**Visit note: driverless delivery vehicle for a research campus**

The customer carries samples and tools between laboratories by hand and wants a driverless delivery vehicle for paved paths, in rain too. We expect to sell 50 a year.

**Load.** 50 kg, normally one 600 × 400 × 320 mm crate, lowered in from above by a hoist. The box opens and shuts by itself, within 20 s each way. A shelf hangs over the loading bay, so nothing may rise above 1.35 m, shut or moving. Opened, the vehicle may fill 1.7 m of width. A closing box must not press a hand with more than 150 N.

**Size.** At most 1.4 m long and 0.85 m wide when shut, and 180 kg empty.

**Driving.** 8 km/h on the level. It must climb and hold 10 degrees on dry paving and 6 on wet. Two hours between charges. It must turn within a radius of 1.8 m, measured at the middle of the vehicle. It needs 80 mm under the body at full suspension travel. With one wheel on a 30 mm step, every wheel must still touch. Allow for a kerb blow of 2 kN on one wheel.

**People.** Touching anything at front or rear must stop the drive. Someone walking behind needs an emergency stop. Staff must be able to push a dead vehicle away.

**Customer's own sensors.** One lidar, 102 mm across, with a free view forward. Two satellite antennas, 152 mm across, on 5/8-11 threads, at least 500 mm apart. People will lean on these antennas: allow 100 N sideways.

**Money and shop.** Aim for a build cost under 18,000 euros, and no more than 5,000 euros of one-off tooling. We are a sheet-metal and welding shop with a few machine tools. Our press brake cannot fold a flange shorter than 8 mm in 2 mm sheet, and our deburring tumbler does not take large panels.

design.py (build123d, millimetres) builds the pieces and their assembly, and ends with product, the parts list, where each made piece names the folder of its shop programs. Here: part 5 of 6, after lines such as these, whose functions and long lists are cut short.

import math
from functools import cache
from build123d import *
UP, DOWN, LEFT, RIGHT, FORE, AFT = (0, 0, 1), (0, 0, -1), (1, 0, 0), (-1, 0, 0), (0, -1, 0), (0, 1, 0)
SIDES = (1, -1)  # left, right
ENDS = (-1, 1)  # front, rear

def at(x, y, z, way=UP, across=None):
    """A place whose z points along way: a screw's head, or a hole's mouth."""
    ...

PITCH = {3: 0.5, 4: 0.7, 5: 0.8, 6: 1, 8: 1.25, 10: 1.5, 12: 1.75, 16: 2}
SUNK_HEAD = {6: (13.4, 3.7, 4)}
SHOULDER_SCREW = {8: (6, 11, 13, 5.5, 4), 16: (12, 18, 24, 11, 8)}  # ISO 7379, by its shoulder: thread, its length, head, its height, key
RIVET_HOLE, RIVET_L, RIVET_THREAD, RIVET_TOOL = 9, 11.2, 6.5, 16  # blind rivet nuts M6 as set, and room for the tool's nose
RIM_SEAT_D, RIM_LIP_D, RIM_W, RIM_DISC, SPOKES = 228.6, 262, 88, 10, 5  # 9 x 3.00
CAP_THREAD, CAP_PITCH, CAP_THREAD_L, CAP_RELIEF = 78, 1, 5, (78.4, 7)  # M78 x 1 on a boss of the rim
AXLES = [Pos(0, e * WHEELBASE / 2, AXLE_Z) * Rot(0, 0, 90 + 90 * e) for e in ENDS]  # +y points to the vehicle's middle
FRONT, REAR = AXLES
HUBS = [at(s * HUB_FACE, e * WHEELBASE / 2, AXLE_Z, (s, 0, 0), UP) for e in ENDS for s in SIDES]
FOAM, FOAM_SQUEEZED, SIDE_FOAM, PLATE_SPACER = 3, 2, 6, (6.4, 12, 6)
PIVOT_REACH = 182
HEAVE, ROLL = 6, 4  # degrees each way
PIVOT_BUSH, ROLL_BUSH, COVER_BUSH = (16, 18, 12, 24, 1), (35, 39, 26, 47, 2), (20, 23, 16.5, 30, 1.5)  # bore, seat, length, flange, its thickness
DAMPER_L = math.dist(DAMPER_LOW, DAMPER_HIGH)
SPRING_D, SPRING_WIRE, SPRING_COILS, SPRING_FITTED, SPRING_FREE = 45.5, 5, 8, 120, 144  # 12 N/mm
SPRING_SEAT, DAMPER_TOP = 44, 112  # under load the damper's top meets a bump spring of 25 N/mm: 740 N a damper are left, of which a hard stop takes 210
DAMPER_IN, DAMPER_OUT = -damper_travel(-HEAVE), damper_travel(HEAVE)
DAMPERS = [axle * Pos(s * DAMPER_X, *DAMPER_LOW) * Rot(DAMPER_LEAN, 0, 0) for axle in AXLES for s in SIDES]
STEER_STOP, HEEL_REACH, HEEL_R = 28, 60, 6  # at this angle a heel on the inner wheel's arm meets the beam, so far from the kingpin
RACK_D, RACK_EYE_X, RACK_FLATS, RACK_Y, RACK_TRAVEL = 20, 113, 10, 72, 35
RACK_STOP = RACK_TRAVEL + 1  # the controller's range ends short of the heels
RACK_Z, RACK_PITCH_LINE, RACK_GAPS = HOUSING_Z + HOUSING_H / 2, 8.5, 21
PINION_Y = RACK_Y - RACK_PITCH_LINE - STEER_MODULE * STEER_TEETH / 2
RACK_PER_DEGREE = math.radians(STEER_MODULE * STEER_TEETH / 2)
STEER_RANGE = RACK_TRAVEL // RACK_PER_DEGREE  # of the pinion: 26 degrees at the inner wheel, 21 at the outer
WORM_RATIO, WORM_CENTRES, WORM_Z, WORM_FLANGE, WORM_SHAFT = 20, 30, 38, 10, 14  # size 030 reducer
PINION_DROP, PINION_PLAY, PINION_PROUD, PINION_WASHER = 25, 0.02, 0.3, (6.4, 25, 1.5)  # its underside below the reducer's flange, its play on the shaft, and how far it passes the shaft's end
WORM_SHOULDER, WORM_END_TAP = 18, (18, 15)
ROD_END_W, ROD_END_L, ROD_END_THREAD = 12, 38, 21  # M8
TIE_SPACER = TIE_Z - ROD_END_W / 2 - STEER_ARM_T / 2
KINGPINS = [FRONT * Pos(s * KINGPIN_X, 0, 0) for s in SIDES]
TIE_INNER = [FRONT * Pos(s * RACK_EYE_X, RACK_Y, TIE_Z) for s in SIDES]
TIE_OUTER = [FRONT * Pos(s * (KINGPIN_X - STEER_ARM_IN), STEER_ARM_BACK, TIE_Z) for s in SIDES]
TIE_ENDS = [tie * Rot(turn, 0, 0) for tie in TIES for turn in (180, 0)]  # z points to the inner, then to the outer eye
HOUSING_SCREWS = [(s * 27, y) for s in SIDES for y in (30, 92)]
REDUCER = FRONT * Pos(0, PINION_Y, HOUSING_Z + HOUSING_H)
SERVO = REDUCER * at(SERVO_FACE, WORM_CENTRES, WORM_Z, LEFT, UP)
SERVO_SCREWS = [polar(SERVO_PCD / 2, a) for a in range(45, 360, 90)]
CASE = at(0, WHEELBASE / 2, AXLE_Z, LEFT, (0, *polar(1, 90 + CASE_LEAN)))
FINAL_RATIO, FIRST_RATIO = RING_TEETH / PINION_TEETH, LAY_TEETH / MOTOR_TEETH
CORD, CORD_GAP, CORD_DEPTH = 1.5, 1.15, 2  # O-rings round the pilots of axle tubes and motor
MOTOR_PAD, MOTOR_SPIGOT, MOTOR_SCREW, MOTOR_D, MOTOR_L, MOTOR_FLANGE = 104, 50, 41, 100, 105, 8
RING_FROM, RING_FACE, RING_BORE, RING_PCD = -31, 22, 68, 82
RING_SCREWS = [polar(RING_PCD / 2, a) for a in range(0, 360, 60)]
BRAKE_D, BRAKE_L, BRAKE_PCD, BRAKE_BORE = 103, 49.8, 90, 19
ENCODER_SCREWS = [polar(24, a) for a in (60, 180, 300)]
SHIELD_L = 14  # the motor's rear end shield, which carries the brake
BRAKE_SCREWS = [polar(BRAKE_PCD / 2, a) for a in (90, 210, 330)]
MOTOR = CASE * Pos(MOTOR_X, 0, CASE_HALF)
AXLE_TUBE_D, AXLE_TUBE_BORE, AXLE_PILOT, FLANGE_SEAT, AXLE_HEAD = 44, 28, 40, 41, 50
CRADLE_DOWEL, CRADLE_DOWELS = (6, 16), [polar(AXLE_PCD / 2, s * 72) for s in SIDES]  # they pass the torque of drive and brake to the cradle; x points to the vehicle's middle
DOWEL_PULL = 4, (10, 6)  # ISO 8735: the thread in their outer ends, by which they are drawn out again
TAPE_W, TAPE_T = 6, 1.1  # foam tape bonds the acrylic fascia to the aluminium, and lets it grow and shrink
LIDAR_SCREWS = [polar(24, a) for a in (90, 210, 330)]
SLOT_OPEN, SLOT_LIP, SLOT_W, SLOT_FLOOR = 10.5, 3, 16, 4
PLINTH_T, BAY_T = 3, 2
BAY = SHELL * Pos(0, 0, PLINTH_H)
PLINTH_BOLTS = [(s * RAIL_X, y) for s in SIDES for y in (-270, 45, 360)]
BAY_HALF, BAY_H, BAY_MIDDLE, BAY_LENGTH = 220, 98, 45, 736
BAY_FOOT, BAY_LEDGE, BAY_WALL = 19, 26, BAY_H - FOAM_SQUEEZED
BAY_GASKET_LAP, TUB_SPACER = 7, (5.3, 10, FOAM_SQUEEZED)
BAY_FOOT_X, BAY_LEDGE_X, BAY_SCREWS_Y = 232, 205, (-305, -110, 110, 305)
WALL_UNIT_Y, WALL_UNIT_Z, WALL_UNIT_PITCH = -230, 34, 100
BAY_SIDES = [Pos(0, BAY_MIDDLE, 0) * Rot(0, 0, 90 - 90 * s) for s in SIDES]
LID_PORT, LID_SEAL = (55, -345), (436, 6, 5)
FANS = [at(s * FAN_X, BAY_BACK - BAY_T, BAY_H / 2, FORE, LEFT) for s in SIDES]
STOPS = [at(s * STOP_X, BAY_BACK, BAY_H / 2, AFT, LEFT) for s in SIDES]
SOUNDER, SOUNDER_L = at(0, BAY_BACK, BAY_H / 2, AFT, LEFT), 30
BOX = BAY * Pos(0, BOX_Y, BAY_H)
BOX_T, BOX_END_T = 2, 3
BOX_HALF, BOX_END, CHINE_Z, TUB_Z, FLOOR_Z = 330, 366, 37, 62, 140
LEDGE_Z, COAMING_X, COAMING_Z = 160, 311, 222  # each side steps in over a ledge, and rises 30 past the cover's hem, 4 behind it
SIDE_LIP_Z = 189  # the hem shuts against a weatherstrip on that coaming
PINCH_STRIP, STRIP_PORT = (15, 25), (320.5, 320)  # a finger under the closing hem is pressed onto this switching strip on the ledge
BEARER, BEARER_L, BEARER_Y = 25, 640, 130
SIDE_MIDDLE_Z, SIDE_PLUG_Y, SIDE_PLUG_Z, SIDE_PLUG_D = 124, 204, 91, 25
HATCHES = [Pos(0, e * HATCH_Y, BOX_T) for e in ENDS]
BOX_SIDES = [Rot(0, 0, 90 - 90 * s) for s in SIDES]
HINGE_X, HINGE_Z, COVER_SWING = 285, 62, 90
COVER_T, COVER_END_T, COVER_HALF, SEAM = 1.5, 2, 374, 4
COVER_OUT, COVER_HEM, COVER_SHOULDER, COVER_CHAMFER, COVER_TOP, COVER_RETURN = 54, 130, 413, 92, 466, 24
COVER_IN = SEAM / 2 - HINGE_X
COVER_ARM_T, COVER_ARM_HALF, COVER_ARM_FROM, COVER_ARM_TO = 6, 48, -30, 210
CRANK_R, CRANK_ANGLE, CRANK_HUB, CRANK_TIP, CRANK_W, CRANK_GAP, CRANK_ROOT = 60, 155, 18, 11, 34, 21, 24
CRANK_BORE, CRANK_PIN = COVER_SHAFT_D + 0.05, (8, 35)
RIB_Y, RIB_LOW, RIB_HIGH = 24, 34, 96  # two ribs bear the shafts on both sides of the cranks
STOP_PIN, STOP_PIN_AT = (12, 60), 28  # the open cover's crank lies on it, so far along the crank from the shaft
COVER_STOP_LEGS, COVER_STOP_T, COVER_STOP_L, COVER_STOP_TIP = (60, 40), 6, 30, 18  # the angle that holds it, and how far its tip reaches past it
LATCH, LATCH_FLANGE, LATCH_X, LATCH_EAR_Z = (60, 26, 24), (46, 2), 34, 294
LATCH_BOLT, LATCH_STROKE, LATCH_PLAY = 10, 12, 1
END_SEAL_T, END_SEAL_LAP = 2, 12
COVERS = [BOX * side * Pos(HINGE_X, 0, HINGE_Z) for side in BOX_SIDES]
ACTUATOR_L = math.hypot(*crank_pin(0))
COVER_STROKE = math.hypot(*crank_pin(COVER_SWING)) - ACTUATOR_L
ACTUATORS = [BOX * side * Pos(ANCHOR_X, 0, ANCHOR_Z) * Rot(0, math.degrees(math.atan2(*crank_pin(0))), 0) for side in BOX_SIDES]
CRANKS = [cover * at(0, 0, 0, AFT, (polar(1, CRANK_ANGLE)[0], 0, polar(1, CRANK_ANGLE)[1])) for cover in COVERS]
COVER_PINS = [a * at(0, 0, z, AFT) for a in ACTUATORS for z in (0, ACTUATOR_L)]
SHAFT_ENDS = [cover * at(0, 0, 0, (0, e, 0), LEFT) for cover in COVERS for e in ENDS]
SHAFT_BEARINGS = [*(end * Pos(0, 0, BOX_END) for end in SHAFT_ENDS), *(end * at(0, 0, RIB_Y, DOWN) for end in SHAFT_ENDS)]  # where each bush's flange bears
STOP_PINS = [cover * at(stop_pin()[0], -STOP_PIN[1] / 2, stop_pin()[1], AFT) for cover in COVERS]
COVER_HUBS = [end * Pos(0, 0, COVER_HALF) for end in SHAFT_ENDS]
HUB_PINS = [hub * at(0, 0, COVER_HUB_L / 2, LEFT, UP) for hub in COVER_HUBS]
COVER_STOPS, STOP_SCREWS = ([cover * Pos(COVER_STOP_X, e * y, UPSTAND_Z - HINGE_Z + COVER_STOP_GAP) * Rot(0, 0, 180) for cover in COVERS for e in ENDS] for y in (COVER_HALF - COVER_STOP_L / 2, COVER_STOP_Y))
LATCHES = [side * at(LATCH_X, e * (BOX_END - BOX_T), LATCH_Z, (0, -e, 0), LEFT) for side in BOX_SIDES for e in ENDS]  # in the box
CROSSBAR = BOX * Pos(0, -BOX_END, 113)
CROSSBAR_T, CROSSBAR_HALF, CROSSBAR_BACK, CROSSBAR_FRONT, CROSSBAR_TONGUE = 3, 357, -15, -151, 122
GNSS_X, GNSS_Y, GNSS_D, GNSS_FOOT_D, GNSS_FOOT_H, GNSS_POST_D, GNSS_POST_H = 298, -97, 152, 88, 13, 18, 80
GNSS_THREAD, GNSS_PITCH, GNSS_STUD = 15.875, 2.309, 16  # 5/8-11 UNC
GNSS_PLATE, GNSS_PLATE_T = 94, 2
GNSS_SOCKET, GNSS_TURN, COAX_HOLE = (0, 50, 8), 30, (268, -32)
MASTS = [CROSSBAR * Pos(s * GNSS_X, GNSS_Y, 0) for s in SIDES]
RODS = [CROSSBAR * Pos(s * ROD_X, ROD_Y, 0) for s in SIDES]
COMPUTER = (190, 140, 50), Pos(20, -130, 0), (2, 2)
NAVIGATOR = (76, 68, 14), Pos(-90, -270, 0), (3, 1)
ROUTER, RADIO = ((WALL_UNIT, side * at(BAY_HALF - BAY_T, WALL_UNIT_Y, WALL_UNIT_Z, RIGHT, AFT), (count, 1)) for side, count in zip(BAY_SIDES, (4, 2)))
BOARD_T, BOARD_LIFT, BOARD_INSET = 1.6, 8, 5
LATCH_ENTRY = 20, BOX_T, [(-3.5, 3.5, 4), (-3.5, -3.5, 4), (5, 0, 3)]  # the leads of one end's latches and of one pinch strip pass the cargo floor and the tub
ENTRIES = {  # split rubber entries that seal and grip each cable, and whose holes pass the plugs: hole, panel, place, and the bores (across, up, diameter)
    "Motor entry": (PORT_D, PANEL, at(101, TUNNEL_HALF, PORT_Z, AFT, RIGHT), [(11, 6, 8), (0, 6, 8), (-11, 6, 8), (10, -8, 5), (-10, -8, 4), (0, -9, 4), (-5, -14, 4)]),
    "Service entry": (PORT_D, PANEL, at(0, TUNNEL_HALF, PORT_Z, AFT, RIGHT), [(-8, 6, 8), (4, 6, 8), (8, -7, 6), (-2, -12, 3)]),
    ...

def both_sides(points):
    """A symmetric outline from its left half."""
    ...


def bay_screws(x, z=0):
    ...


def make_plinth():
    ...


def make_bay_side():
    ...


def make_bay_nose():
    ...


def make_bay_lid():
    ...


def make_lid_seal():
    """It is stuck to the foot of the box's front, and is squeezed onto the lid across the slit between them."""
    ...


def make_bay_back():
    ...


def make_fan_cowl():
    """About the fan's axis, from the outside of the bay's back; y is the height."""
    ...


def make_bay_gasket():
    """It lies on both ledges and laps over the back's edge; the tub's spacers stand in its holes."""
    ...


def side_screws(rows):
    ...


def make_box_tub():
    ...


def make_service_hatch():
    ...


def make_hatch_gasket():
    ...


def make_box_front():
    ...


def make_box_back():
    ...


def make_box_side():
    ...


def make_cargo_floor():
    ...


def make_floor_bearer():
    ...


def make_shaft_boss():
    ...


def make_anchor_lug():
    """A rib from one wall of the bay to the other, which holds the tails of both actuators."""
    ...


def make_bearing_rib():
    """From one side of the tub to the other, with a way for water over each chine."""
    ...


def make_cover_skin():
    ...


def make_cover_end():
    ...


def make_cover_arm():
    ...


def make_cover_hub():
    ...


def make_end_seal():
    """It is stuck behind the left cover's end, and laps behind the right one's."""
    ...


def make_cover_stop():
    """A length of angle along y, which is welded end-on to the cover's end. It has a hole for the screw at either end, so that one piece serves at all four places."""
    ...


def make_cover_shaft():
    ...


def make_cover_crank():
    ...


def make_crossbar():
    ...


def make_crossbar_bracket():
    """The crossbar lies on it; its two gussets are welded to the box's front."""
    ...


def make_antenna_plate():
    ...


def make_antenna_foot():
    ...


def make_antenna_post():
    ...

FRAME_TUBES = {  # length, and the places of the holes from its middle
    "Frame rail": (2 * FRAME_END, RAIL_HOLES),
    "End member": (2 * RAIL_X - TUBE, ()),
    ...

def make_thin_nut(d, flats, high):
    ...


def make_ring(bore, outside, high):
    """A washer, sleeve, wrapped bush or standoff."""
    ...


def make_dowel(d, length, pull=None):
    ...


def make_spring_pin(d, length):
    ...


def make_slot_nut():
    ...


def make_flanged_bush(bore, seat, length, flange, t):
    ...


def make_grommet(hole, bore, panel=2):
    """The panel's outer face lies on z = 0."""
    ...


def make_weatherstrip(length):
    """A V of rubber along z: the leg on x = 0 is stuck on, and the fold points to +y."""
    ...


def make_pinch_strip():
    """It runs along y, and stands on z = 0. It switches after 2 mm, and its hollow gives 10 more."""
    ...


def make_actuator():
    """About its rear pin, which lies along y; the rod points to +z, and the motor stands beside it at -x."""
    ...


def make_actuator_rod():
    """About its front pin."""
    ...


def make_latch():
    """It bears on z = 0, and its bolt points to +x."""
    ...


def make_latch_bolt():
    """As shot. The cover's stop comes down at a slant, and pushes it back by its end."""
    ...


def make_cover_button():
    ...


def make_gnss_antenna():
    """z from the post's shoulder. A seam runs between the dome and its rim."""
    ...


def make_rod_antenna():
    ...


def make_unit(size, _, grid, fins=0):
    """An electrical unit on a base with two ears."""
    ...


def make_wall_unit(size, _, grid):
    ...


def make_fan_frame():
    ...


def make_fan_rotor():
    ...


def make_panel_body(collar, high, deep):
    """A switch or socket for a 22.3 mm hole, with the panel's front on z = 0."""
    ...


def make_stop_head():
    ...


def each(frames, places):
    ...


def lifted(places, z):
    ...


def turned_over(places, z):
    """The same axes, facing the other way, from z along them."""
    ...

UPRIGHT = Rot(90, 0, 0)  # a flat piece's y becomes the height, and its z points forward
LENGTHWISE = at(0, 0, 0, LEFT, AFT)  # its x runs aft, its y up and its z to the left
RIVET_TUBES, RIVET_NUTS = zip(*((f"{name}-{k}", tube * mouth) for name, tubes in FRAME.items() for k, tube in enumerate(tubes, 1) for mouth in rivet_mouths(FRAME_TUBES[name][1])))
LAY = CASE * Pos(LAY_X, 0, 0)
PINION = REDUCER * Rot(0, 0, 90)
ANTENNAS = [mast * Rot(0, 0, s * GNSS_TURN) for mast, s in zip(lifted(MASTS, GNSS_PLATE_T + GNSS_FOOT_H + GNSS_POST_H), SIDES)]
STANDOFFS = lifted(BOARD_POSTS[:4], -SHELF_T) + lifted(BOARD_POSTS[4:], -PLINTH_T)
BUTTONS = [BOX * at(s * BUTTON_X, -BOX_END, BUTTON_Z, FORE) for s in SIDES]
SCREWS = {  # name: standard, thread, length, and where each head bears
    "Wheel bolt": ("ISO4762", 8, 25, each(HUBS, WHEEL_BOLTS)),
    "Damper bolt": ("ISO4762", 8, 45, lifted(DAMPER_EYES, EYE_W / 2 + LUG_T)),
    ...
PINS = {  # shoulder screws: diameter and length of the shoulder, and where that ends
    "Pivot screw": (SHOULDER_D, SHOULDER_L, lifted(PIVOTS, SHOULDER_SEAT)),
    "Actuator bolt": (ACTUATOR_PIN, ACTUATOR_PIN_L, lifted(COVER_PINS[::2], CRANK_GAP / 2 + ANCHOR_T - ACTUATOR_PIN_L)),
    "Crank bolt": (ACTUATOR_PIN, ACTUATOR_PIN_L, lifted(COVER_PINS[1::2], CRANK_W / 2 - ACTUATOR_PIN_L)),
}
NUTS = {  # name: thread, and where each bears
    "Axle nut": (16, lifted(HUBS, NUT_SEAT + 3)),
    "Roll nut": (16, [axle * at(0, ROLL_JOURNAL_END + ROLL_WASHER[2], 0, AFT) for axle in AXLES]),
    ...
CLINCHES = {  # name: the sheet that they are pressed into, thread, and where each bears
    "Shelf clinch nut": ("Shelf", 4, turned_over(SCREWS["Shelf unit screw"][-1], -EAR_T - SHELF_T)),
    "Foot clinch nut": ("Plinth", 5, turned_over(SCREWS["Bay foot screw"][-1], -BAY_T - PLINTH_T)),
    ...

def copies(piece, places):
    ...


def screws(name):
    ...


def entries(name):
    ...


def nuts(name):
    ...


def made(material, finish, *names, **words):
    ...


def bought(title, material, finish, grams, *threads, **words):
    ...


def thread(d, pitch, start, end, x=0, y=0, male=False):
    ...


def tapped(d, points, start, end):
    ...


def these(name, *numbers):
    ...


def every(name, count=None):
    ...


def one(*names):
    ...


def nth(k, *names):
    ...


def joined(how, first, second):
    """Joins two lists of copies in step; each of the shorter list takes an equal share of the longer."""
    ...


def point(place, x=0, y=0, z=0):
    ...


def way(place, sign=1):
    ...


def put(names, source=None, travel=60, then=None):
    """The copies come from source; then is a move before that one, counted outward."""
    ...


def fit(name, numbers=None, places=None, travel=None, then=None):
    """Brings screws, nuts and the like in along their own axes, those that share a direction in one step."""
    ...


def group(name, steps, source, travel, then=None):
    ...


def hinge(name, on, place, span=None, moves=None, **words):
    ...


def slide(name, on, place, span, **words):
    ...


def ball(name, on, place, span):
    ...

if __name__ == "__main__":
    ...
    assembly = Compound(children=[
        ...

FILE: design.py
        *copies(make_slot_nut(), lifted(each([BAY], PLINTH_BOLTS), -PLINTH_T - SLOT_LIP)),  # Slot nut

        BAY * make_plinth(),  # Plinth-1
        *entries("Plinth grommet"),  # Plinth grommet
        *copies(make_bay_side(), each([BAY], BAY_SIDES)),  # Bay side
        BAY * make_bay_nose(),  # Bay nose-1
        BAY * Pos(0, 0, BAY_H) * make_bay_lid(),  # Bay lid-1
        BAY * make_bay_back(),  # Bay back-1
        BAY * Pos(0, 0, BAY_WALL) * make_bay_gasket(),  # Bay gasket-1
        *copies(make_ring(*TUB_SPACER), each([BAY], bay_screws(BAY_LEDGE_X, BAY_WALL))),  # Tub spacer
        BAY * COMPUTER[1] * make_unit(*COMPUTER, 12),  # Computer-1
        BAY * NAVIGATOR[1] * make_unit(*NAVIGATOR),  # Navigation unit-1
        BAY * ROUTER[1] * make_wall_unit(*ROUTER),  # Router-1
        BAY * RADIO[1] * make_wall_unit(*RADIO),  # Radio receiver-1
        *copies(make_fan_frame(), each([BAY], FANS)),  # Fan frame
        *copies(make_fan_rotor(), each([BAY], FANS)),  # Fan rotor
        *copies(make_fan_cowl(), [BAY * fan * at(0, 0, -BAY_T, DOWN, RIGHT) for fan in FANS]),  # Fan cowl
        BAY * SOUNDER * make_panel_body(30, 9, SOUNDER_L),  # Sounder-1
        *copies(make_panel_body(29.5, 11, 47), each([BAY], STOPS)),  # Stop button
        *copies(make_stop_head(), each([BAY], STOPS)),  # Stop button head

        BOX * make_box_tub(),  # Box tub-1
        *copies(make_service_hatch(), lifted(each([BOX], HATCHES), FOAM_SQUEEZED)),  # Service hatch
        *copies(make_hatch_gasket(), each([BOX], HATCHES)),  # Hatch gasket
        BOX * Pos(0, -BOX_END, 0) * make_box_front(),  # Box front-1
        BOX * Pos(0, -BOX_END, BAY_T - LID_SEAL[2] * 0.3) * make_lid_seal(),  # Lid seal-1
        BOX * Pos(0, BOX_END, 0) * Rot(0, 0, 180) * make_box_back(),  # Box back-1
        *copies(make_bearing_rib(), [BOX * side * Pos(0, -RIB_Y, 0) * UPRIGHT for side in BOX_SIDES]),  # Bearing rib
        *copies(make_shaft_boss(), turned_over(SHAFT_BEARINGS, 0)),  # Shaft boss
        *copies(make_dowel(*STOP_PIN), STOP_PINS),  # Crank stop
        *copies(make_anchor_lug(), [BOX * side * Pos(0, -CRANK_GAP / 2, 0) * UPRIGHT for side in BOX_SIDES]),  # Anchor lug
        *copies(make_flanged_bush(*COVER_BUSH), SHAFT_BEARINGS),  # Cover bush
        *copies(make_cover_shaft(), [cover * at(0, 0, 0, AFT, LEFT) for cover in COVERS]),  # Cover shaft
        *copies(make_cover_crank(), CRANKS),  # Cover crank
        *copies(make_spring_pin(*CRANK_PIN), each(CRANKS, [at(0, 0, 0, AFT, LEFT)])),  # Crank pin
        *copies(make_actuator(), ACTUATORS),  # Actuator
        *copies(make_actuator_rod(), lifted(ACTUATORS, ACTUATOR_L)),  # Actuator rod
        *copies(make_cover_button(), BUTTONS),  # Cover button
        *copies(make_thin_nut(8, 13, 4), turned_over(BUTTONS, -BOX_END_T)),  # Button nut
        *copies(make_box_side(), each([BOX], BOX_SIDES)),  # Box side
        *copies(make_weatherstrip(2 * BOX_END), [BOX * side * Pos(COAMING_X, 0, SIDE_LIP_Z) * UPRIGHT for side in BOX_SIDES]),  # Side lip
        *copies(make_pinch_strip(), [BOX * side * Pos(BOX_HALF + BOX_T - PINCH_STRIP[0] / 2, 0, LEDGE_Z) for side in BOX_SIDES]),  # Pinch strip
        *copies(make_grommet(SIDE_PLUG_D, 0), each([BOX], side_screws([(e * SIDE_PLUG_Y, SIDE_PLUG_Z) for e in ENDS]))),  # Side plug
        BOX * make_cargo_floor(),  # Cargo floor-1
        *copies(make_floor_bearer(), [BOX * at(0, e * BEARER_Y, FLOOR_Z - BOX_T - BEARER / 2, LEFT, UP) for e in ENDS]),  # Floor bearer
        *copies(make_latch(), each([BOX], LATCHES)),  # Latch
        *copies(make_latch_bolt(), each([BOX], LATCHES)),  # Latch bolt
        *copies(make_cover_skin(), COVERS),  # Cover skin
        *copies(make_cover_end(), each(COVERS, [Pos(0, y, 0) * UPRIGHT for y in (-COVER_HALF, COVER_HALF + COVER_END_T)])),  # Cover end
        *copies(make_cover_arm(), each(COVERS, [Pos(0, y, 0) * UPRIGHT for y in (COVER_ARM_T - COVER_HALF, COVER_HALF)])),  # Cover arm
        COVERS[0] * at(COVER_IN, 0, COVER_TOP - 2 * COVER_T, FORE, RIGHT) * make_weatherstrip(2 * (COVER_HALF + COVER_END_T)),  # Seam seal-1
        *copies(make_end_seal(), [COVERS[0] * Pos(0, y, 0) * UPRIGHT for y in (END_SEAL_T - COVER_HALF, COVER_HALF)]),  # End seal
        *copies(make_cover_stop(), COVER_STOPS),  # Cover stop
        *copies(make_thin_nut(6, 10, 3.2), lifted(STOP_SCREWS, COVER_STOP_T)),  # Cover stop nut
        *copies(make_cover_hub(), COVER_HUBS),  # Cover hub
        *copies(make_spring_pin(*CRANK_PIN), HUB_PINS),  # Hub pin

        CROSSBAR * make_crossbar_bracket(),  # Crossbar bracket-1
        CROSSBAR * make_crossbar(),  # Crossbar-1
        *copies(make_grommet(12, 8, CROSSBAR_T), each([CROSSBAR], both_sides([COAX_HOLE]))),  # Crossbar grommet
        *copies(make_antenna_plate(), MASTS),  # Antenna plate
        *copies(make_antenna_foot(), lifted(MASTS, GNSS_PLATE_T)),  # Antenna foot
        *copies(make_antenna_post(), lifted(MASTS, GNSS_PLATE_T + GNSS_FOOT_H)),  # Antenna post
        *copies(make_gnss_antenna(), ANTENNAS),  # GNSS antenna
        *copies(make_rod_antenna(), RODS),  # Rod antenna
        *copies(make_thin_nut(6.35, 8, 2), turned_over(RODS, -CROSSBAR_T)),  # SMA nut

        *screws("Wheel bolt"),  # Wheel bolt
        *screws("Damper bolt"),  # Damper bolt
        *screws("Inner tie bolt"),  # Inner tie bolt
        *screws("Outer tie bolt"),  # Outer tie bolt
        *screws("Reducer screw"),  # Reducer screw
        *screws("Pinion screw"),  # Pinion screw
        *screws("Servo screw"),  # Servo screw
        *screws("Ring screw"),  # Ring screw
        *screws("Case screw"),  # Case screw
        *screws("Motor screw"),  # Motor screw
        *screws("Brake screw"),  # Brake screw
        *screws("Encoder screw"),  # Encoder screw
        *screws("Tube screw"),  # Tube screw
        *screws("Cradle screw"),  # Cradle screw
        *screws("Battery screw"),  # Battery screw
        *screws("Shelf screw"),  # Shelf screw
        *screws("Belly screw"),  # Belly screw
        *screws("Side plate screw"),  # Side plate screw
        *screws("End plate screw"),  # End plate screw
        *screws("Bumper screw"),  # Bumper screw
        *screws("Shelf unit screw"),  # Shelf unit screw
        *screws("Bay unit screw"),  # Bay unit screw
        *screws("Board screw"),  # Board screw
        *screws("Lidar screw"),  # Lidar screw
        *screws("Deck screw"),  # Deck screw
        *screws("Plinth bolt"),  # Plinth bolt
        *screws("Bay foot screw"),  # Bay foot screw
        *screws("Bay corner screw"),  # Bay corner screw
        *screws("Wall unit screw"),  # Wall unit screw
        *screws("Tub screw"),  # Tub screw
        *screws("Hatch screw"),  # Hatch screw
        *screws("Box side screw"),  # Box side screw
        *screws("Floor screw"),  # Floor screw
        *screws("Actuator bolt"),  # Actuator bolt
        *screws("Crank bolt"),  # Crank bolt
        *screws("Cover screw"),  # Cover screw
        *screws("Latch screw"),  # Latch screw
        *screws("Cover stop screw"),  # Cover stop screw
        *screws("Crossbar screw"),  # Crossbar screw
        *screws("Bracket screw"),  # Bracket screw
        *screws("Antenna plate screw"),  # Antenna plate screw
        *screws("Post screw"),  # Post screw
        *nuts("Axle nut"),  # Axle nut
        *nuts("Roll nut"),  # Roll nut
        *nuts("Kingpin nut"),  # Kingpin nut
        *nuts("Damper nut"),  # Damper nut
        *nuts("Inner tie nut"),  # Inner tie nut
        *nuts("Outer tie nut"),  # Outer tie nut
        *nuts("Actuator nut"),  # Actuator nut
        *nuts("Crank nut"),  # Crank nut
        *nuts("Shelf clinch nut"),  # Shelf clinch nut
        *nuts("Foot clinch nut"),  # Foot clinch nut
        *nuts("Unit clinch nut"),  # Unit clinch nut
        *nuts("Nose clinch nut"),  # Nose clinch nut
        *nuts("Back clinch nut"),  # Back clinch nut
        *nuts("Ledge clinch nut"),  # Ledge clinch nut
        *nuts("Tub clinch nut"),  # Tub clinch nut
        *nuts("Hatch clinch nut"),  # Hatch clinch nut
        *nuts("Side clinch nut"),  # Side clinch nut
        *nuts("Floor clinch nut"),  # Floor clinch nut
        *nuts("Latch clinch nut"),  # Latch clinch nut
        *nuts("Front clinch nut"),  # Front clinch nut
        *nuts("Bracket clinch nut"),  # Bracket clinch nut
        *nuts("Antenna clinch nut"),  # Antenna clinch nut
    ])

    STEEL, STRONG, SHEET, BAR, GEAR = "mild steel S235", "structural steel S355", "aluminium 5052-H32", "aluminium 6061-T6", "case-hardening steel 16MnCr5"
    HANDS, AXLE_NAMES = ("left", "right"), ("front", "rear")
    WHEELS = [f"{axle} {hand} wheel" for axle in AXLE_NAMES for hand in HANDS]
    WHEEL = "pneumatic wheel 100/70-9 on a five-spoke alloy rim, 4 x M8, 120 kg"
    DAMPER = "coil-over damper 195 mm, 45 mm stroke, ball eyes of 8 mm, with preload ring and a bump spring of cellular polyurethane, 25 N/mm"
    DRIVE = "brushless motor 48 V 1 kW, 3.8 N m at 2500 rpm, IP65, with Hall sensors, shaft seal and pinion shaft"
    DIFFERENTIAL = "bevel differential gearbox 200 N m, for half shafts of 17 mm"
    PARKING = "spring-applied brake 5 N m, 24 V 25 W, bore 19, in a closed housing IP65, with a release lever for a Bowden cable and its monitoring switch, NC, positive opening, 3 A"
    THRUST_BEARING = "banded thrust ball bearing 15 x 31 x 9, sealed and greased for life"
    FREEWHEEL = "key-locked pull knob with Bowden cable, 22 mm hole; the key comes out only with the knob pushed home"
    WORM_GEARBOX = "worm reducer size 030, 20:1, 18 N m, with absolute encoder, a shouldered output shaft of 14 mm, keyed and tapped M6, and a sealed second worm end with a hexagon of 8 mm"
    SERVO_MOTOR = "integrated servo motor 48 V 200 W, 0.64 N m, IP65, with driver and CAN"
    ROD_END = "rod end with collared ball, M8 male, short shank of 38, 10 kN"
    ACTUATOR = "self-locking screw actuator 24 V 1.5 A, 1500 N, 6 mm/s, 100 mm stroke, eyes of 8 mm, IP65, with a 10 kOhm position potentiometer, adjustable end switches and their signals"
    BOLT = "solenoid bolt lock 24 V 6 W, spring-locked, bolt 10 x 10, 12 mm stroke, holds 1500 N, with a bolt contact"
    SCANNER = "lidar, 16 channels, 10 Hz, 12 V 9 W, Ethernet"
    BLOWER = "fan 24 V 1.9 W, 60 mm square, 38 m3/h, for tapping screws"
    STOP = "mushroom emergency stop button, 2 NC, round body for a 22 mm hole, twist release"
    ISOLATOR = "battery isolator switch 48 V 100 A, 22 mm hole, with key"
    PANEL_THREAD = thread(22, 1.5, -13, -0.5, male=True)

    pieces = {
        **made(STEEL, "black paint", *FRAME_TUBES, "Pivot lug", "Upper lug", "Battery tray", "Electrical box", "Tunnel flange", "Shelf runner", "Shelf bar", "Belly plate", "Side plate", "Front plate", "Rear plate",
               "Bumper bar", "Bumper arm", "Rear bumper arm", "Front beam", "Platform", "Front lug", "Axle flange", "Rear lug", "Cradle tube", "Cradle plate"),
        **made(STRONG, "black paint", "Bumper foot", "Upper fork", "Lower fork", "Front roll pin", "Rear roll pin", "Roll plate", "Roll yoke", "Axle tube", "Knuckle", "Steering arm"),
        **made("steel C45", "zinc steel", "Rear hub", "Cover shaft", "Cover crank", "Cover hub", "Tie rod", "Hub spacer", "Rack", "Kingpin"),
        **made("phosphor bronze", "bronze", "Rack bush"),
        **made("alloy steel 42CrMo4", "blackened steel", "Half shaft"),
        **made(GEAR, "steel", "Ring gear", "Lay gear", "Layshaft", "Steering pinion"),
        **made("spring steel", "black paint", "Spring"),
        **made(BAR, "aluminium", "Swing block", "Front hub", "Rack housing", "Motor case", "Case cover", "Antenna post"),
        **made(BAR, "chrome", "Hub cap", threads=[thread(CAP_THREAD, CAP_PITCH, 0, CAP_THREAD_L)]),
        **made(BAR, "black paint", "Antenna foot"),
        **made(BAR, "white paint", "Shaft boss"),
        **made("aluminium 6063-T6", "aluminium", "Deck rail"),
        **made("aluminium 6063-T6", "white paint", "Floor bearer", "Chin strip", "Cover stop"),
        **made(SHEET, "aluminium", "Shelf"),
        **made(SHEET, "white paint", "Shell", "Cheek", "Tail panel", "Bezel", "Chin", "Plinth", "Bay side", "Bay nose", "Bay lid", "Bay back", "Box tub", "Box front", "Box back", "Box side", "Anchor lug",
               "Bearing rib", "Service hatch", "Cargo floor", "Cover skin", "Cover end", "Cover arm", "Crossbar", "Crossbar bracket", "Antenna plate"),
        **made("acrylic", "black plastic", "Fascia"),
        **made("PA12", "white paint", "Lidar pedestal", "Fan cowl"),
        **made("rubber NBR", "black rubber", "Case gasket"),
        **made("foam", "black rubber", "Side gasket", "Hatch gasket", "Bay gasket"),
        **made("foam", "white plastic", "Lid seal"),
        **made("rubber EPDM", "black rubber", "End seal"),
        **made("FR4", "green plastic", "Vehicle board", "Cover board"),

        "Tyre": bought(WHEEL, "rubber", "black rubber", 2700),
        "Rim": bought(WHEEL, "aluminium", "chrome", 1750, thread(CAP_THREAD, CAP_PITCH, RIM_DISC, RIM_DISC + CAP_THREAD_L, male=True), inside="black paint"),
        "Safety edge": bought("safety edge 680 mm, EPDM, 8.2 kOhm, with lead", "rubber EPDM", "black rubber", 620),
        "Pinch strip": bought("self-adhesive safety edge 15 x 25, 732 mm, 8.2 kOhm, switching at 25 N, with lead", "TPE", "white plastic", 130),
        **{name: bought(f"self-adhesive V weatherstrip 12 x 8, EPDM, for gaps of 2 to 6, 10 N/m, {length} mm", "rubber EPDM", finish, 13)
           for name, length, finish in (("Side lip", 2 * BOX_END, "white plastic"), ("Seam seal", 2 * (COVER_HALF + COVER_END_T), "black rubber"))},
        **{name: bought(f"double-sided acrylic foam tape {TAPE_W} x {TAPE_T}, for outdoor use, {metres} m from the roll", "foam", "black rubber", grams)
           for name, metres, grams in (("Fascia tape", 1.25, 5), ("Chin tape", 0.48, 2))},
        "Damper body": bought(DAMPER, "steel", "black paint", 270, thread(30, 1.5, 22, 70, male=True)),
        "Damper rod": bought(DAMPER, "steel", "chrome", 150),
        "Bump spring": bought(DAMPER, "foam", "yellow rubber", 10),
        "Preload ring": bought(DAMPER, "aluminium", "aluminium", 26, thread(30, 1.5, SPRING_SEAT - 8, SPRING_SEAT + 4)),
        "Damper ball": bought(DAMPER, "steel", "steel", 17),
        "Pivot bush": bought("flanged composite bush 16 x 18 x 12, flange 24", "steel", "bronze", 6.3),
        "Roll bush": bought("flanged composite bush 35 x 39 x 26, flange 47", "steel", "bronze", 55),
        "Roll buffer": bought("elastomer spring ISO 10069, 25 x 16, polyurethane 90 Shore A, 650 N/mm", "rubber", "red rubber", 7.8),
        "Roll washer": bought("thick washer DIN 6340 M16", "steel", "zinc steel", 64),
        "Pivot shim": bought("shim ring 16 x 22 x 1, steel, DIN 988", "steel", "steel", 1.4),
        "Kingpin shim": bought("shim ring 15 x 21 x 1, steel, DIN 988", "steel", "steel", 1.3),
        "Cover bush": bought("flanged plain bush 20 x 23 x 16.5, flange 30", "plastic", "grey plastic", 3.1),
        "Kingpin bush": bought("wrapped composite bush 15 x 17 x 15", "steel", "bronze", 5.7),
        "Rack boot": bought("steering rack boot, bellows 30 to 20 mm, 30 to 102 long, with two clips", "rubber CR", "black rubber", 14, flexible=True),
        **{name: bought(f"shoulder screw {d} x {length}, M{size}, ISO 7379", "steel", "zinc steel", {8: 21, 16: 98}[d], thread(size, PITCH[size], -reach, -2 * PITCH[size], male=True))
           for name, (d, length, _) in PINS.items() for size, reach, *_ in [SHOULDER_SCREW[d]]},
        "Cover screw": bought("countersunk security screw M6 x 12, with a pin in its socket", "stainless steel", "steel", 3.7, thread(6, PITCH[6], -12, -SUNK_HEAD[6][1], male=True)),
        "Thrust bearing race": bought(THRUST_BEARING, "steel", "steel", 15),
        "Thrust bearing washer": bought(THRUST_BEARING, "steel", "zinc steel", 18),
        **{f"{use} bearing {ring}": {"bought": f"BEARING {size}"} for use, size in (("Wheel", 6004), ("Differential", 6005), ("Layshaft", 6002)) for ring in ("inner", "outer")},
        "Shaft seal": bought("rotary shaft seal 17 x 30 x 7, type A, NBR", "rubber NBR", "black rubber", 7.4),
        "Circlip": bought("bore circlip DIN 472 42 x 1.75", "spring steel", "blackened steel", 5.4, flexible=True),
        "Pinion key": bought("parallel key DIN 6885 A 5 x 5 x 16", "steel", "steel", 2.9),
        "Pinion washer": bought("large or penny washer M6, 25 x 1.5, zinc steel", "mild steel", "zinc steel", 5.4),
        "Lay key": bought("parallel key DIN 6885 A 5 x 5 x 12", "steel", "steel", 2.1),
        "Hub key": bought("parallel key DIN 6885 A 6 x 6 x 28", "steel", "steel", 7.5),
        "Breather": bought("breather plug M10 x 1, sintered filter", "brass", "brass", 12, thread(10, 1, -8, 0, male=True)),
        "Drain plug": bought("taper screw plug DIN 906 M8 x 1", "steel", "zinc steel", 2.7, thread(8, 1, -8, 0, male=True)),
        "Rod end": bought(ROD_END, "steel", "zinc steel", 21.7, thread(8, 1.25, -ROD_END_L, ROD_END_THREAD - ROD_END_L, male=True)),
        "Rod end ball": bought(ROD_END, "steel", "steel", 10.3),
        "Tie spacer": bought(f"spacer sleeve 8.4 x 16 x {TIE_SPACER:g}", "steel", "zinc steel", 25),
        **{name: bought(f"spacer sleeve {bore} x {outside} x {high}", "stainless steel", "steel", grams) for name, (bore, outside, high), grams in (("Plate spacer", PLATE_SPACER, 3.8), ("Tub spacer", TUB_SPACER, 0.9))},
        "Cradle dowel": bought("dowel pin 6 m6 x 16 with an M4 extraction thread, hardened, ISO 8735", "steel", "steel", 2.7, *tapped(DOWEL_PULL[0], [(0, 0)], CRADLE_DOWEL[1], CRADLE_DOWEL[1] - DOWEL_PULL[1][1])),
        "Steering reducer": bought(WORM_GEARBOX, "aluminium", "aluminium", 900, *tapped(6, [(x, y - PINION_Y) for x, y in HOUSING_SCREWS], 0, WORM_FLANGE),
                                   *({**thread(5, 0.8, 0, 0), "from": point(REDUCER.inverse() * SERVO, x, y), "to": point(REDUCER.inverse() * SERVO, x, y, -9)} for x, y in SERVO_SCREWS)),
        "Worm wheel": bought(WORM_GEARBOX, "steel", "steel", 310, *tapped(6, [(0, 0)], PINION_PROUD - PINION_DROP, PINION_PROUD - PINION_DROP + WORM_END_TAP[1])),
        "Worm": bought(WORM_GEARBOX, "steel", "steel", 99),
        "Steering servo": bought(SERVO_MOTOR, "aluminium", "black paint", 950),
        "Servo rotor": bought(SERVO_MOTOR, "steel", "steel", 290),
        "Differential case": bought(DIFFERENTIAL, "steel", "steel", 1150, *tapped(6, RING_SCREWS, RING_FROM + RING_FACE, RING_FROM + RING_FACE + 9)),
        "Side gear": bought(DIFFERENTIAL, "steel", "steel", 85),
        "Spider gear": bought(DIFFERENTIAL, "steel", "steel", 18),
        "Drive motor": bought(DRIVE, "aluminium", "aluminium", 2700, *tapped(5, BRAKE_SCREWS, MOTOR_L, MOTOR_L - SHIELD_L + 1)),
        "Drive rotor": bought(DRIVE, "steel", "steel", 1350),
        "Brake body": bought(PARKING, "steel", "zinc steel", 2000, *tapped(3, ENCODER_SCREWS, BRAKE_L, BRAKE_L - 8)),
        "Brake disc": bought(PARKING, "steel", "steel", 144),
        "Release switch": bought(PARKING, "plastic", "black plastic", 9),
        "Encoder": bought("magnetic incremental encoder, 1024 pulses, 5 V, IP67, with pilot and flange", "aluminium", "black paint", 55),
        "Actuator": bought(ACTUATOR, "aluminium", "aluminium", 723),
        "Actuator rod": bought(ACTUATOR, "stainless steel", "chrome", 277),
        "Latch": bought(BOLT, "steel", "zinc steel", 125),
        "Latch bolt": bought(BOLT, "stainless steel", "steel", 37),

        "Battery": bought("lithium iron phosphate battery pack 48 V 20 Ah, 50 A and 100 A for 10 s, with protection board and thermistor", "steel", "black paint", 10000),
        "Drive controller": bought("brushless motor controller 48 V, 25 A rated, 60 A peak, CAN, with forward- and reverse-enable inputs", "aluminium", "aluminium", 900),
        "Converter 24 V": bought("DC-DC converter 48 V to 24 V, 15 A", "aluminium", "aluminium", 300),
        "Converter 12 V": bought("DC-DC converter 48 V to 12 V, 15 A", "aluminium", "aluminium", 300),
        "Contactor": bought("DC contactor 48 V 100 A, coil 24 V 6 W, with precharge resistor", "plastic", "black plastic", 260),
        "Fuse box": bought("fuse box 58 V: main fuse 50 A, branches 15, 10, 7.5 and 7.5 A", "plastic", "black plastic", 130),
        "Bus bar": bought("negative bus bar 100 A, six studs, with cover", "plastic", "black plastic", 90),
        "Isolator": bought(ISOLATOR, "plastic", "black plastic", 85, PANEL_THREAD),
        "Isolator key": bought(ISOLATOR, "plastic", "red plastic", 8),
        "Charging socket": bought("charging socket 58 V 10 A, 3 poles, 22 mm hole", "zinc", "chrome", 35, PANEL_THREAD),
        "Freewheel control": bought(FREEWHEEL, "zinc", "black paint", 110, PANEL_THREAD),
        "Freewheel knob": bought(FREEWHEEL, "plastic", "yellow plastic", 16),
        "Stop button": bought(STOP, "plastic", "black plastic", 42, PANEL_THREAD),
        "Stop button head": bought(STOP, "plastic", "red plastic", 14),
        "Panel nut": bought("panel nut M22 x 1.5", "plastic", "grey plastic", 4, thread(22, 1.5, 0, 5)),
        "Computer": bought("fanless GPU computer 24 V 60 W, Ethernet, USB, CAN", "aluminium", "black paint", 1900),
        "Navigation unit": bought("dual-antenna GNSS receiver with inertial unit, 5 V 2 W, USB", "aluminium", "black paint", 100),
        "Router": bought("mobile router 12 V 6 W, with Ethernet switch and one powered port", "aluminium", "grey paint", 210, *tapped(4, [(s * WALL_UNIT_PITCH / 2, 0) for s in SIDES], 0, 8)),
        "Radio receiver": bought("radio control receiver 24 V 1 W, CAN", "aluminium", "grey paint", 150, *tapped(4, [(s * WALL_UNIT_PITCH / 2, 0) for s in SIDES], 0, 8)),
        "Fan frame": bought(BLOWER, "plastic", "black plastic", 37.7),
        "Fan rotor": bought(BLOWER, "plastic", "dark grey plastic", 26),
        "Lamp": bought("LED light strip module 24 V 1.5 W, green", "polycarbonate", "#20f060 plastic", 18),

        "Sonar": bought("ultrasonic range sensor 24 V 0.5 W, 0.2 to 2.5 m, 120 x 60 degrees, CAN, IP67, 22 mm hole", "plastic", "black plastic", 20, PANEL_THREAD),
        "Sounder": bought("piezo sounder 24 V 0.5 W, 85 dB, IP65, 22 mm hole", "plastic", "black plastic", 20, PANEL_THREAD),
        "Lidar base": bought(SCANNER, "aluminium", "grey paint", 260, *tapped(4, LIDAR_SCREWS, 0, 9)),
        "Lidar window": bought(SCANNER, "polycarbonate", "black plastic", 430),
        "Lidar cap": bought(SCANNER, "aluminium", "grey paint", 140),
        "GNSS antenna": bought("GNSS survey antenna 152 mm, 5/8-11 mount, TNC", "plastic", "white plastic", 380, thread(GNSS_THREAD, GNSS_PITCH, 4, GNSS_STUD + 3)),
        "Rod antenna": bought("rod antenna 197 mm, SMA bulkhead", "plastic", "white plastic", 22, thread(6.35, 0.706, -11, 0, male=True)),
        "SMA nut": bought("SMA nut 1/4-36", "brass", "brass", 0.4, thread(6.35, 0.706, 0, 2)),
        "Cover button": bought("sealed push button M8 x 1, 24 V 0.1 A, green", "plastic", "#1f9d7a plastic", 6, thread(8, 1, -16, 0, male=True)),
        **{name: bought(f"split cable entry IP65, hole {hole}, panel {panel}, for cables of {', '.join(str(d) for *_, d in bores)} mm", "rubber EPDM", "black rubber", hole * hole // 120, flexible=True)
           for name, (hole, panel, *_, bores) in (ENTRIES | {"Latch entry": LATCH_ENTRY}).items()},
        "Bay grommet": bought("rubber grommet, hole 30, bore 24, panel 2", "rubber", "black rubber", 4, flexible=True),
        "Small grommet": bought("rubber grommet, hole 12, bore 8, panel 2", "rubber", "black rubber", 0.8, flexible=True),
        "Crossbar grommet": bought("rubber grommet, hole 12, bore 8, panel 3", "rubber", "black rubber", 0.9, flexible=True),
        "Side plug": bought("blind rubber grommet, hole 25, panel 2", "rubber", "black rubber", 4, flexible=True),

        "Rivet nut": bought("countersunk rivet nut M6 for a 9 mm hole, grip 1.5 to 3.5, steel, as set", "steel", "zinc steel", 3.4, thread(6, 1, RIVET_THREAD - RIVET_L, -RIVET_L)),
        **{name: bought("slotted spring pin ISO 8752 8 x 35, heavy duty, zinc flake coated", "spring steel", "zinc steel", 8) for name in ("Crank pin", "Hub pin")},
        "Slot nut": bought("T-slot nut, slot 10, M8", "steel", "zinc steel", 17.7, thread(8, 1.25, 1.8, -7.5)),
        **{name: {"bought": title} for name, title in (("Washer", "ISO7089 M16"), ("Jam nut", "ISO4035 M8"), ("Button nut", "ISO4035 M8x1"), ("Cover stop nut", "ISO4035 M6"),
                                                       ("Case dowel", "ISO2338 5x20"), ("Crank stop", "ISO2338 12x60"), ("Cap O-ring", "ORING 73x2.5"),
                                                       ("Tube O-ring", f"ORING {AXLE_PILOT}x{CORD}"), ("Motor O-ring", f"ORING {MOTOR_SPIGOT}x{CORD}"), ("Tapping screw", "TAPPING 4.2x13"), ("Standoff", f"STANDOFF M3x{BOARD_LIFT}"))},
        **{name: {"bought": f"{standard} M{d}x{length}", "finish": "zinc steel"} for name, (standard, d, length, _) in SCREWS.items() if standard != "security"},
        **{name: {"bought": f"CLINCH M{d}"} for name, (_, d, _) in CLINCHES.items()},
        **{name: {"bought": f"ISO7040 M{d}"} for name, (d, _) in NUTS.items()},
    }

    def wheel(k):
        return [*nth(k, "Rim", "Tyre", "Hub cap", "Cap O-ring"), *these("Wheel bolt", *range(4 * k - 3, 4 * k + 1))]

    def axle_mounts(k):
        return [*nth(k, "Roll plate", "Roll washer", "Roll nut"), *(f"{name}-{j}" for name in ("Damper ball", "Damper bolt", "Damper nut") for j in (2 * k - 1, 2 * k))]

    bodies = {
        "frame": one("Frame rail"),
        **{f"{axle} swing": [f"Swing block-{k}", *(f"{name}-{j}" for name in ("Roll bush", "Roll buffer", "Pivot shim", "Pivot screw") for j in (2 * k - 1, 2 * k))] for k, axle in enumerate(AXLE_NAMES, 1)},
        "front axle": [*one("Front beam", "Front roll pin", "Roll yoke", "Platform", "Rack housing", "Steering reducer", "Steering servo"), *every("Front lug", 4), *every("Kingpin nut"),
                       *(copy for name in ("Upper fork", "Lower fork", "Kingpin", "Kingpin shim", "Thrust bearing washer", "Rack bush", "Rack boot") for copy in every(name, 2)), *every("Reducer screw"), *every("Servo screw"), *axle_mounts(1)],
        "steering": one("Steering pinion", "Pinion key", "Pinion washer", "Pinion screw", "Worm wheel"),
        "servo rotor": one("Worm", "Servo rotor"),
        "rack": [*one("Rack"), *every("Rod end ball", 2), *every("Inner tie bolt"), *every("Inner tie nut")],
        "rear axle": [*one("Motor case", "Case cover", "Case gasket", "Breather", "Drain plug", "Motor O-ring", "Drive motor", "Brake body", "Release switch", "Encoder", "Cradle tube", "Rear roll pin"), *every("Rear lug", 4), *every("Cradle dowel", 4), *these("Wheel bearing outer", 5, 6),
                      *(copy for name in ("Case dowel", "Differential bearing outer", "Layshaft bearing outer", "Axle tube", "Axle flange", "Tube O-ring", "Shaft seal", "Circlip", "Cradle plate") for copy in every(name, 2)),
                      *(copy for name in ("Case screw", "Motor screw", "Brake screw", "Encoder screw", "Tube screw", "Cradle screw") for copy in every(name)), *axle_mounts(2)],
        "drive": [*one("Differential case", "Ring gear"), *every("Spider gear", 2), *every("Differential bearing inner", 2), *every("Ring screw")],
        "layshaft": [*one("Layshaft", "Lay gear", "Lay key"), *every("Layshaft bearing inner", 2)],
        "drive rotor": one("Drive rotor", "Brake disc"),
    }
    joints, loops, stops, springs = [], [], [], []
    for k, (name, axle) in enumerate(zip(AXLE_NAMES, AXLES), 1):
        pivot = axle * Pos(0, PIVOT_REACH, 0)
        joints += [hinge(f"{name} heave", "frame", pivot * LENGTHWISE, [-HEAVE, HEAVE], f"{name} swing"), hinge(f"{name} roll", f"{name} swing", pivot * UPRIGHT, [-ROLL, ROLL], f"{name} axle")]
        stops += [{"joint": f"{name} roll", "at": s * ROLL, "between": nth(k, "Roll plate", "Swing block")} for s in SIDES]
    for k, place in enumerate(DAMPERS, 1):
        rod, body, axle = f"damper rod {k}", f"damper {k}", f"{AXLE_NAMES[k > 2]} axle"
        bodies |= {rod: nth(k, "Damper rod", "Bump spring"), body: nth(k, "Damper body", "Preload ring", "Spring")}
        joints += [ball(rod, "frame", place * Pos(0, 0, DAMPER_L), [-2.5, 2.5]), slide(body, rod, place, [-DAMPER_OUT, DAMPER_IN])]
        loops += [{"between": [axle, body], "at": point(place), "type": "ball"}]
        stops += [{"joint": body, "at": end, "between": nth(k, "Damper body", "Damper rod")} for end in (-DAMPER_OUT, DAMPER_IN)]
        springs += [{"copy": f"Spring-{k}", "from": [body, point(place, z=SPRING_SEAT)], "to": [rod, point(place, z=SPRING_SEAT + SPRING_FITTED)]}]
    joints += [hinge("steering", "front axle", PINION, [-STEER_RANGE, STEER_RANGE]), hinge("servo rotor", "front axle", SERVO),
               slide("rack", "front axle", FRONT * at(0, RACK_Y, RACK_Z, LEFT), [-RACK_STOP, RACK_STOP]),
               hinge("drive", "rear axle", CASE), hinge("layshaft", "rear axle", LAY), hinge("drive rotor", "rear axle", MOTOR)]
    for k, hand in enumerate(HANDS, 1):
        pair = 2 * k - 1, 2 * k
        knuckle, tie, cover, actuator = f"{hand} knuckle", f"{hand} tie rod", f"{hand} cover", f"{hand} actuator"
        unlatched = {f"latch {j}": LATCH_STROKE for j in pair}
        bodies |= {
            knuckle: [*nth(k, "Knuckle", "Steering arm", "Thrust bearing race", "Hub spacer", "Washer", "Axle nut", "Tie spacer", "Outer tie bolt", "Outer tie nut"), f"Rod end ball-{2 + k}", *these("Kingpin bush", *pair), *these("Wheel bearing inner", *pair)],
            tie: [f"Tie rod-{k}", *these("Rod end", *pair), *these("Jam nut", *pair)],
            WHEELS[k - 1]: [f"Front hub-{k}", *these("Wheel bearing outer", *pair), *wheel(k)],
            WHEELS[k + 1]: [*nth(k, "Half shaft", "Side gear", "Hub key", "Rear hub"), f"Wheel bearing inner-{4 + k}", *nth(2 + k, "Washer", "Axle nut"), *wheel(2 + k)],
            cover: [*nth(k, "Cover skin", "Cover shaft", "Cover crank", "Crank pin", "Crank bolt", "Crank nut"), *(f"{name}-{j}" for name in ("Cover end", "Cover arm", "Cover hub", "Hub pin", "Cover stop", "Cover stop screw", "Cover stop nut") for j in pair),
                    *these("Cover screw", *range(8 * k - 7, 8 * k + 1)), *([*one("Seam seal"), *every("End seal", 2)] if k == 1 else [])],
            actuator: nth(k, "Actuator"),
            f"{actuator} rod": nth(k, "Actuator rod"),
            **{f"latch {j}": nth(j, "Latch bolt") for j in pair},
        }
        joints += [hinge(knuckle, "front axle", KINGPINS[k - 1], [[-23, STEER_STOP], [-STEER_STOP, 23]][k - 1]), ball(tie, "rack", TIE_INNER[k - 1], {"tilt": [-5, 5], "lean": [-5, 5], "turn": [-20, 20]}),
                   hinge(WHEELS[k - 1], knuckle, HUBS[k - 1]), hinge(WHEELS[k + 1], "rear axle", Pos(HUBS[k + 1].position) * LENGTHWISE),
                   *(slide(f"latch {j}", "frame", BOX * LATCHES[j - 1] * at(LATCH[0] / 4, 0, LATCH[2] / 2, RIGHT), [0, LATCH_STROKE]) for j in pair),
                   hinge(cover, "frame", SHAFT_ENDS[2 * k - 1], [0, COVER_SWING], after=unlatched), hinge(actuator, "frame", COVER_PINS[2 * k - 2], [-8, 1], after=unlatched),
                   slide(f"{actuator} rod", actuator, ACTUATORS[k - 1], [0, COVER_STROKE], after=unlatched)]
        loops += [{"between": [knuckle, tie], "at": point(TIE_OUTER[k - 1]), "type": "ball"},
                  {"between": [cover, f"{actuator} rod"], "at": point(COVER_PINS[2 * k - 1]), "axis": way(COVER_PINS[2 * k - 1])}]
        stops += [{"joint": cover, "at": 0, "between": [f"Cover stop screw-{2 * k}", "Cargo floor-1"]}, {"joint": cover, "at": COVER_SWING, "between": nth(k, "Cover crank", "Crank stop")},
                  {"joint": knuckle, "at": SIDES[k - 1] * STEER_STOP, "between": [f"Steering arm-{k}", "Front beam-1"]}]

    joins = [
        # MIG fillet welds on the steel, TIG on the aluminium
        *joined("weld", every("End member", 2) * 2, every("Frame rail", 2)), *joined("weld", every("Frame post", 4), every("Frame rail", 2) * 2),
        *joined("weld", every("Frame post", 4), every("Cross member", 2)), *joined("weld", every("Frame post", 4), every("Sill", 2) * 2),
        *joined("weld", every("Hanger", 4), every("End member", 2)), *joined("weld", every("Upper lug", 8), every("End member", 2)),
        *joined("weld", every("Pivot lug", 4), every("Cross member", 2)), *joined("weld", one("Battery tray"), every("Sill", 2) + every("Tunnel flange", 2)), *joined("weld", every("Frame post", 4), every("Tunnel flange", 2) * 2),
        *joined("weld", one("Electrical box"), [*one("Battery tray"), *every("Tunnel flange", 2)]), *joined("weld", every("Shelf runner", 2) * 2, one("Electrical box", "Shelf bar")),
        *(join for others in (every("Bumper bar", 2), every("Bumper foot", 4)) for join in joined("weld", every("Bumper arm", 2) + every("Rear bumper arm", 2), others)),
        *joined("weld", [*one("Front roll pin", "Platform"), *every("Upper fork", 2), *every("Lower fork", 2), *every("Front lug", 4)], one("Front beam")),
        *joined("weld", one("Platform", "Roll yoke"), one("Front roll pin")), *joined("weld", every("Roll plate", 2), one("Roll yoke", "Cradle tube")),
        *joined("weld", every("Steering arm", 2), every("Knuckle", 2)),
        *joined("weld", every("Axle flange", 2), every("Axle tube", 2)), *joined("weld", every("Rear lug", 4), these("Axle tube", 2, 1)),
        *joined("weld", [*every("Cradle plate", 2), *one("Rear roll pin")], one("Cradle tube")),
        *joined("weld", [*every("Cheek", 2), *one("Tail panel", "Bezel")], one("Shell")), *joined("weld", one("Chin"), every("Cheek", 2)), *joined("weld", one("Bay lid", "Bay nose", "Bay back"), one("Bay nose", "Plinth", "Plinth")),
        *joined("weld", [*one("Box front", "Box back"), *every("Anchor lug", 2), *every("Bearing rib", 2)], one("Box tub")),
        *joined("weld", every("Shaft boss", 8), [*one("Box front", "Box back", "Box back", "Box front"), *these("Bearing rib", 1, 2, 2, 1)]), *joined("weld", every("Cover stop", 4), every("Cover end", 4)),
        *joined("weld", one("Crossbar bracket"), one("Box front")), *joined("weld", every("Floor bearer", 2), one("Cargo floor")), *joined("weld", every("Cover end", 4), every("Cover skin", 2)), *joined("weld", every("Cover arm", 4), every("Cover end", 4)),

        *joined("press", every("Pivot bush", 4), these("Pivot lug", 1, 2, 3, 4)), *joined("press", every("Roll bush", 4), every("Swing block", 2)),
        *joined("press", every("Kingpin bush", 4), every("Knuckle", 2)),
        *joined("press", every("Wheel bearing outer", 4), every("Front hub", 2)), *joined("press", every("Rack bush", 2), one("Rack housing")),
        *joined("press", one("Lay gear"), one("Layshaft")),
        *joined("press", every("Layshaft bearing inner", 2), one("Layshaft")), *joined("press", every("Differential bearing inner", 2), one("Differential case")),
        *joined("press", every("Layshaft bearing outer", 2) + every("Differential bearing outer", 2), one("Motor case", "Case cover") * 2),
        *joined("press", every("Case dowel", 2), one("Motor case")), *joined("press", every("Shaft seal", 2), every("Axle tube", 2)),
        *joined("press", every("Cradle dowel", 4), every("Axle flange", 2)), *joined("press", every("Crank stop", 2) * 2, every("Bearing rib", 2)),
        *joined("press", every("Cover bush", 8), every("Shaft boss", 8)), *joined("press", every("Crank pin", 2), every("Cover crank", 2)), *joined("press", every("Hub pin", 4), every("Cover hub", 4)),
        *joined("press", every("Standoff", len(STANDOFFS)), one(*["Shelf"] * 4, *["Plinth"] * 6)), *joined("crimp", every("Rivet nut", len(RIVET_NUTS)), RIVET_TUBES),
        *(join for name, (sheet, _, _) in CLINCHES.items() for join in joined("press", every(name), every(sheet, 2 if sheet == "Bay side" else 1))),

        *joined("press", one(*ENTRIES), one(*["Electrical box"] * 6, "Shell", "Plinth", "Bay nose", "Bay lid", "Box tub")), *joined("press", every("Latch entry", 4), one("Cargo floor", "Box tub")),
        *joined("clamp", every("Rack boot", 2), every("Rack bush", 2)),

        # elastic polyurethane glue and sealant; tapes, foam seals, weatherstrips and pinch strips are self-adhesive
        *joined("glue", [*every("Safety edge", 2), *one("Seam seal", "Lid seal")], [*every("Bumper bar", 2), *one("Cover skin", "Box front")]),
        *joined("glue", one("Fascia", "Bezel", "Chin"), one("Fascia tape")), *joined("glue", one("Fascia", "Chin strip"), one("Chin tape")),
        *joined("glue", every("Side gasket", 2) + every("Hatch gasket", 2), every("Side plate", 2) + one("Box tub", "Box tub")),
        *joined("glue", every("Side lip", 2) + every("Pinch strip", 2) + every("End seal", 2), every("Box side", 2) * 2 + every("Cover end", 2)),
        *joined("glue", every("Bay side", 2) * 4, one("Plinth", "Bay nose", "Bay back", "Bay gasket")), *joined("glue", every("Fan cowl", 2), one("Bay back")),
        *joined("glue", every("Lamp", 6), one("Fascia", "Shell", "Tail panel")),
    ]

    couples = [
        {"follows": "rack", "drive": "steering", "ratio": -RACK_PER_DEGREE, "between": one("Rack", "Steering pinion")},
        {"follows": "servo rotor", "drive": "steering", "ratio": WORM_RATIO, "between": one("Worm", "Worm wheel"), "unit": True},
        {"follows": "layshaft", "drive": "drive", "ratio": -FINAL_RATIO, "between": one("Layshaft", "Ring gear")},
        {"follows": "drive rotor", "drive": "layshaft", "ratio": -FIRST_RATIO, "between": one("Drive rotor", "Lay gear")},
        *({"follows": WHEELS[k + 1], "drive": "drive", "ratio": 1, "between": [f"Side gear-{k}", "Differential case-1"], "unit": True} for k in (1, 2)),  # as when driving straight ahead
    ]

    INBOARD, OUTBOARD = (RIGHT, LEFT), (LEFT, RIGHT)  # for the left and the right side

    def rivets(tube, travel, which=None, then=None):
        numbers = [k for k, name in enumerate(RIVET_TUBES, 1) if name.startswith(tube)]
        return fit("Rivet nut", [numbers[j - 1] for j in which] if which else numbers, RIVET_NUTS, travel, then)

    def swing_block(k, source):
        return [*group(f"swing block {k}", [put(nth(k, "Swing block")), put(these("Roll bush", 2 * k - 1), [-v for v in source]), put(these("Roll bush", 2 * k), source), put(these("Roll buffer", 2 * k - 1, 2 * k), UP)], source, 130),
                put(nth(k, "Roll washer"), source), put(nth(k, "Roll nut"), source)]

    def front_corner(k):
        inner, outer, out = 2 * k - 1, 2 * k, OUTBOARD[k - 1]
        knuckle = [put(nth(k, "Knuckle")), put(nth(k, "Steering arm"), AFT), put(these("Kingpin bush", inner), DOWN), put(these("Kingpin bush", outer), UP)]
        hub = [put(nth(k, "Front hub")), put(nth(inner, "Wheel bearing inner", "Wheel bearing outer"), INBOARD[k - 1]), put(nth(k, "Hub spacer"), out), put(nth(outer, "Wheel bearing inner", "Wheel bearing outer"), out)]
        tie = [put(nth(k, "Tie rod"))]
        for j, eye_ball in ((inner, k), (outer, 2 + k)):
            source = way(TIE_ENDS[j - 1])
            tie += group(f"rod end {j}", [put([f"Rod end-{j}", f"Rod end ball-{eye_ball}"]), put(nth(j, "Jam nut"), way(TIE_ENDS[j - 1], -1))], source, 40)
        return [*group(f"knuckle {k}", knuckle, out, 120), put(nth(k, "Thrust bearing race", "Thrust bearing washer"), out), put(nth(k, "Kingpin shim"), FORE), put(nth(k, "Kingpin"), UP, 100), *fit("Kingpin nut", [k]),
                *group(f"hub {k}", hub, out, 80), put(nth(k, "Washer"), out), *fit("Axle nut", [k]),
                *group(f"tie rod {k}", tie, AFT, 80), put(nth(k, "Tie spacer"), AFT), *(step for name in ("Inner tie bolt", "Inner tie nut", "Outer tie bolt", "Outer tie nut") for step in fit(name, [k]))]

    def rear_corner(k):
        out = OUTBOARD[k - 1]
        tube = [put(nth(k, "Axle tube")), put(nth(k, "Axle flange"), INBOARD[k - 1]), put(these("Rear lug", 5 - 2 * k, 6 - 2 * k), (0, 0.6, 0.8)), put(nth(k, "Shaft seal", "Tube O-ring"), INBOARD[k - 1])]
        return [*group(f"axle tube {k}", tube, out, 240), put(nth(k, "Half shaft"), out, 320), put(nth(4 + k, "Wheel bearing inner", "Wheel bearing outer"), out, 90), put(nth(k, "Circlip"), out, 80),
                put(nth(k, "Hub key"), UP), put(nth(k, "Rear hub"), out, 80), put(these("Washer", 2 + k), out), *fit("Axle nut", [2 + k])]

    def damper(k):
        down = way(DAMPERS[k - 1], -1)
        steps = [put([*nth(k, "Damper body", "Damper rod", "Bump spring"), *these("Damper ball", k, 4 + k)]), put(nth(k, "Spring"), down, 200), put(nth(k, "Preload ring"), down, 80)]
        return [*group(f"damper {k}", steps, (FORE, AFT)[k > 2], 150), *fit("Damper bolt", [k, 4 + k]), *fit("Damper nut", [k, 4 + k], travel=17, then=(0, 150 * ENDS[k > 2], -40))]

    def side_plate(k):
        spacers = these("Plate spacer", 2 * k - 1, 2 * k, 2 * k + 3, 2 * k + 4)
        return group(f"side plate {k}", [put(nth(k, "Side plate")), put(nth(k, "Side gasket"), INBOARD[k - 1]), put(spacers, INBOARD[k - 1])], OUTBOARD[k - 1], 140)
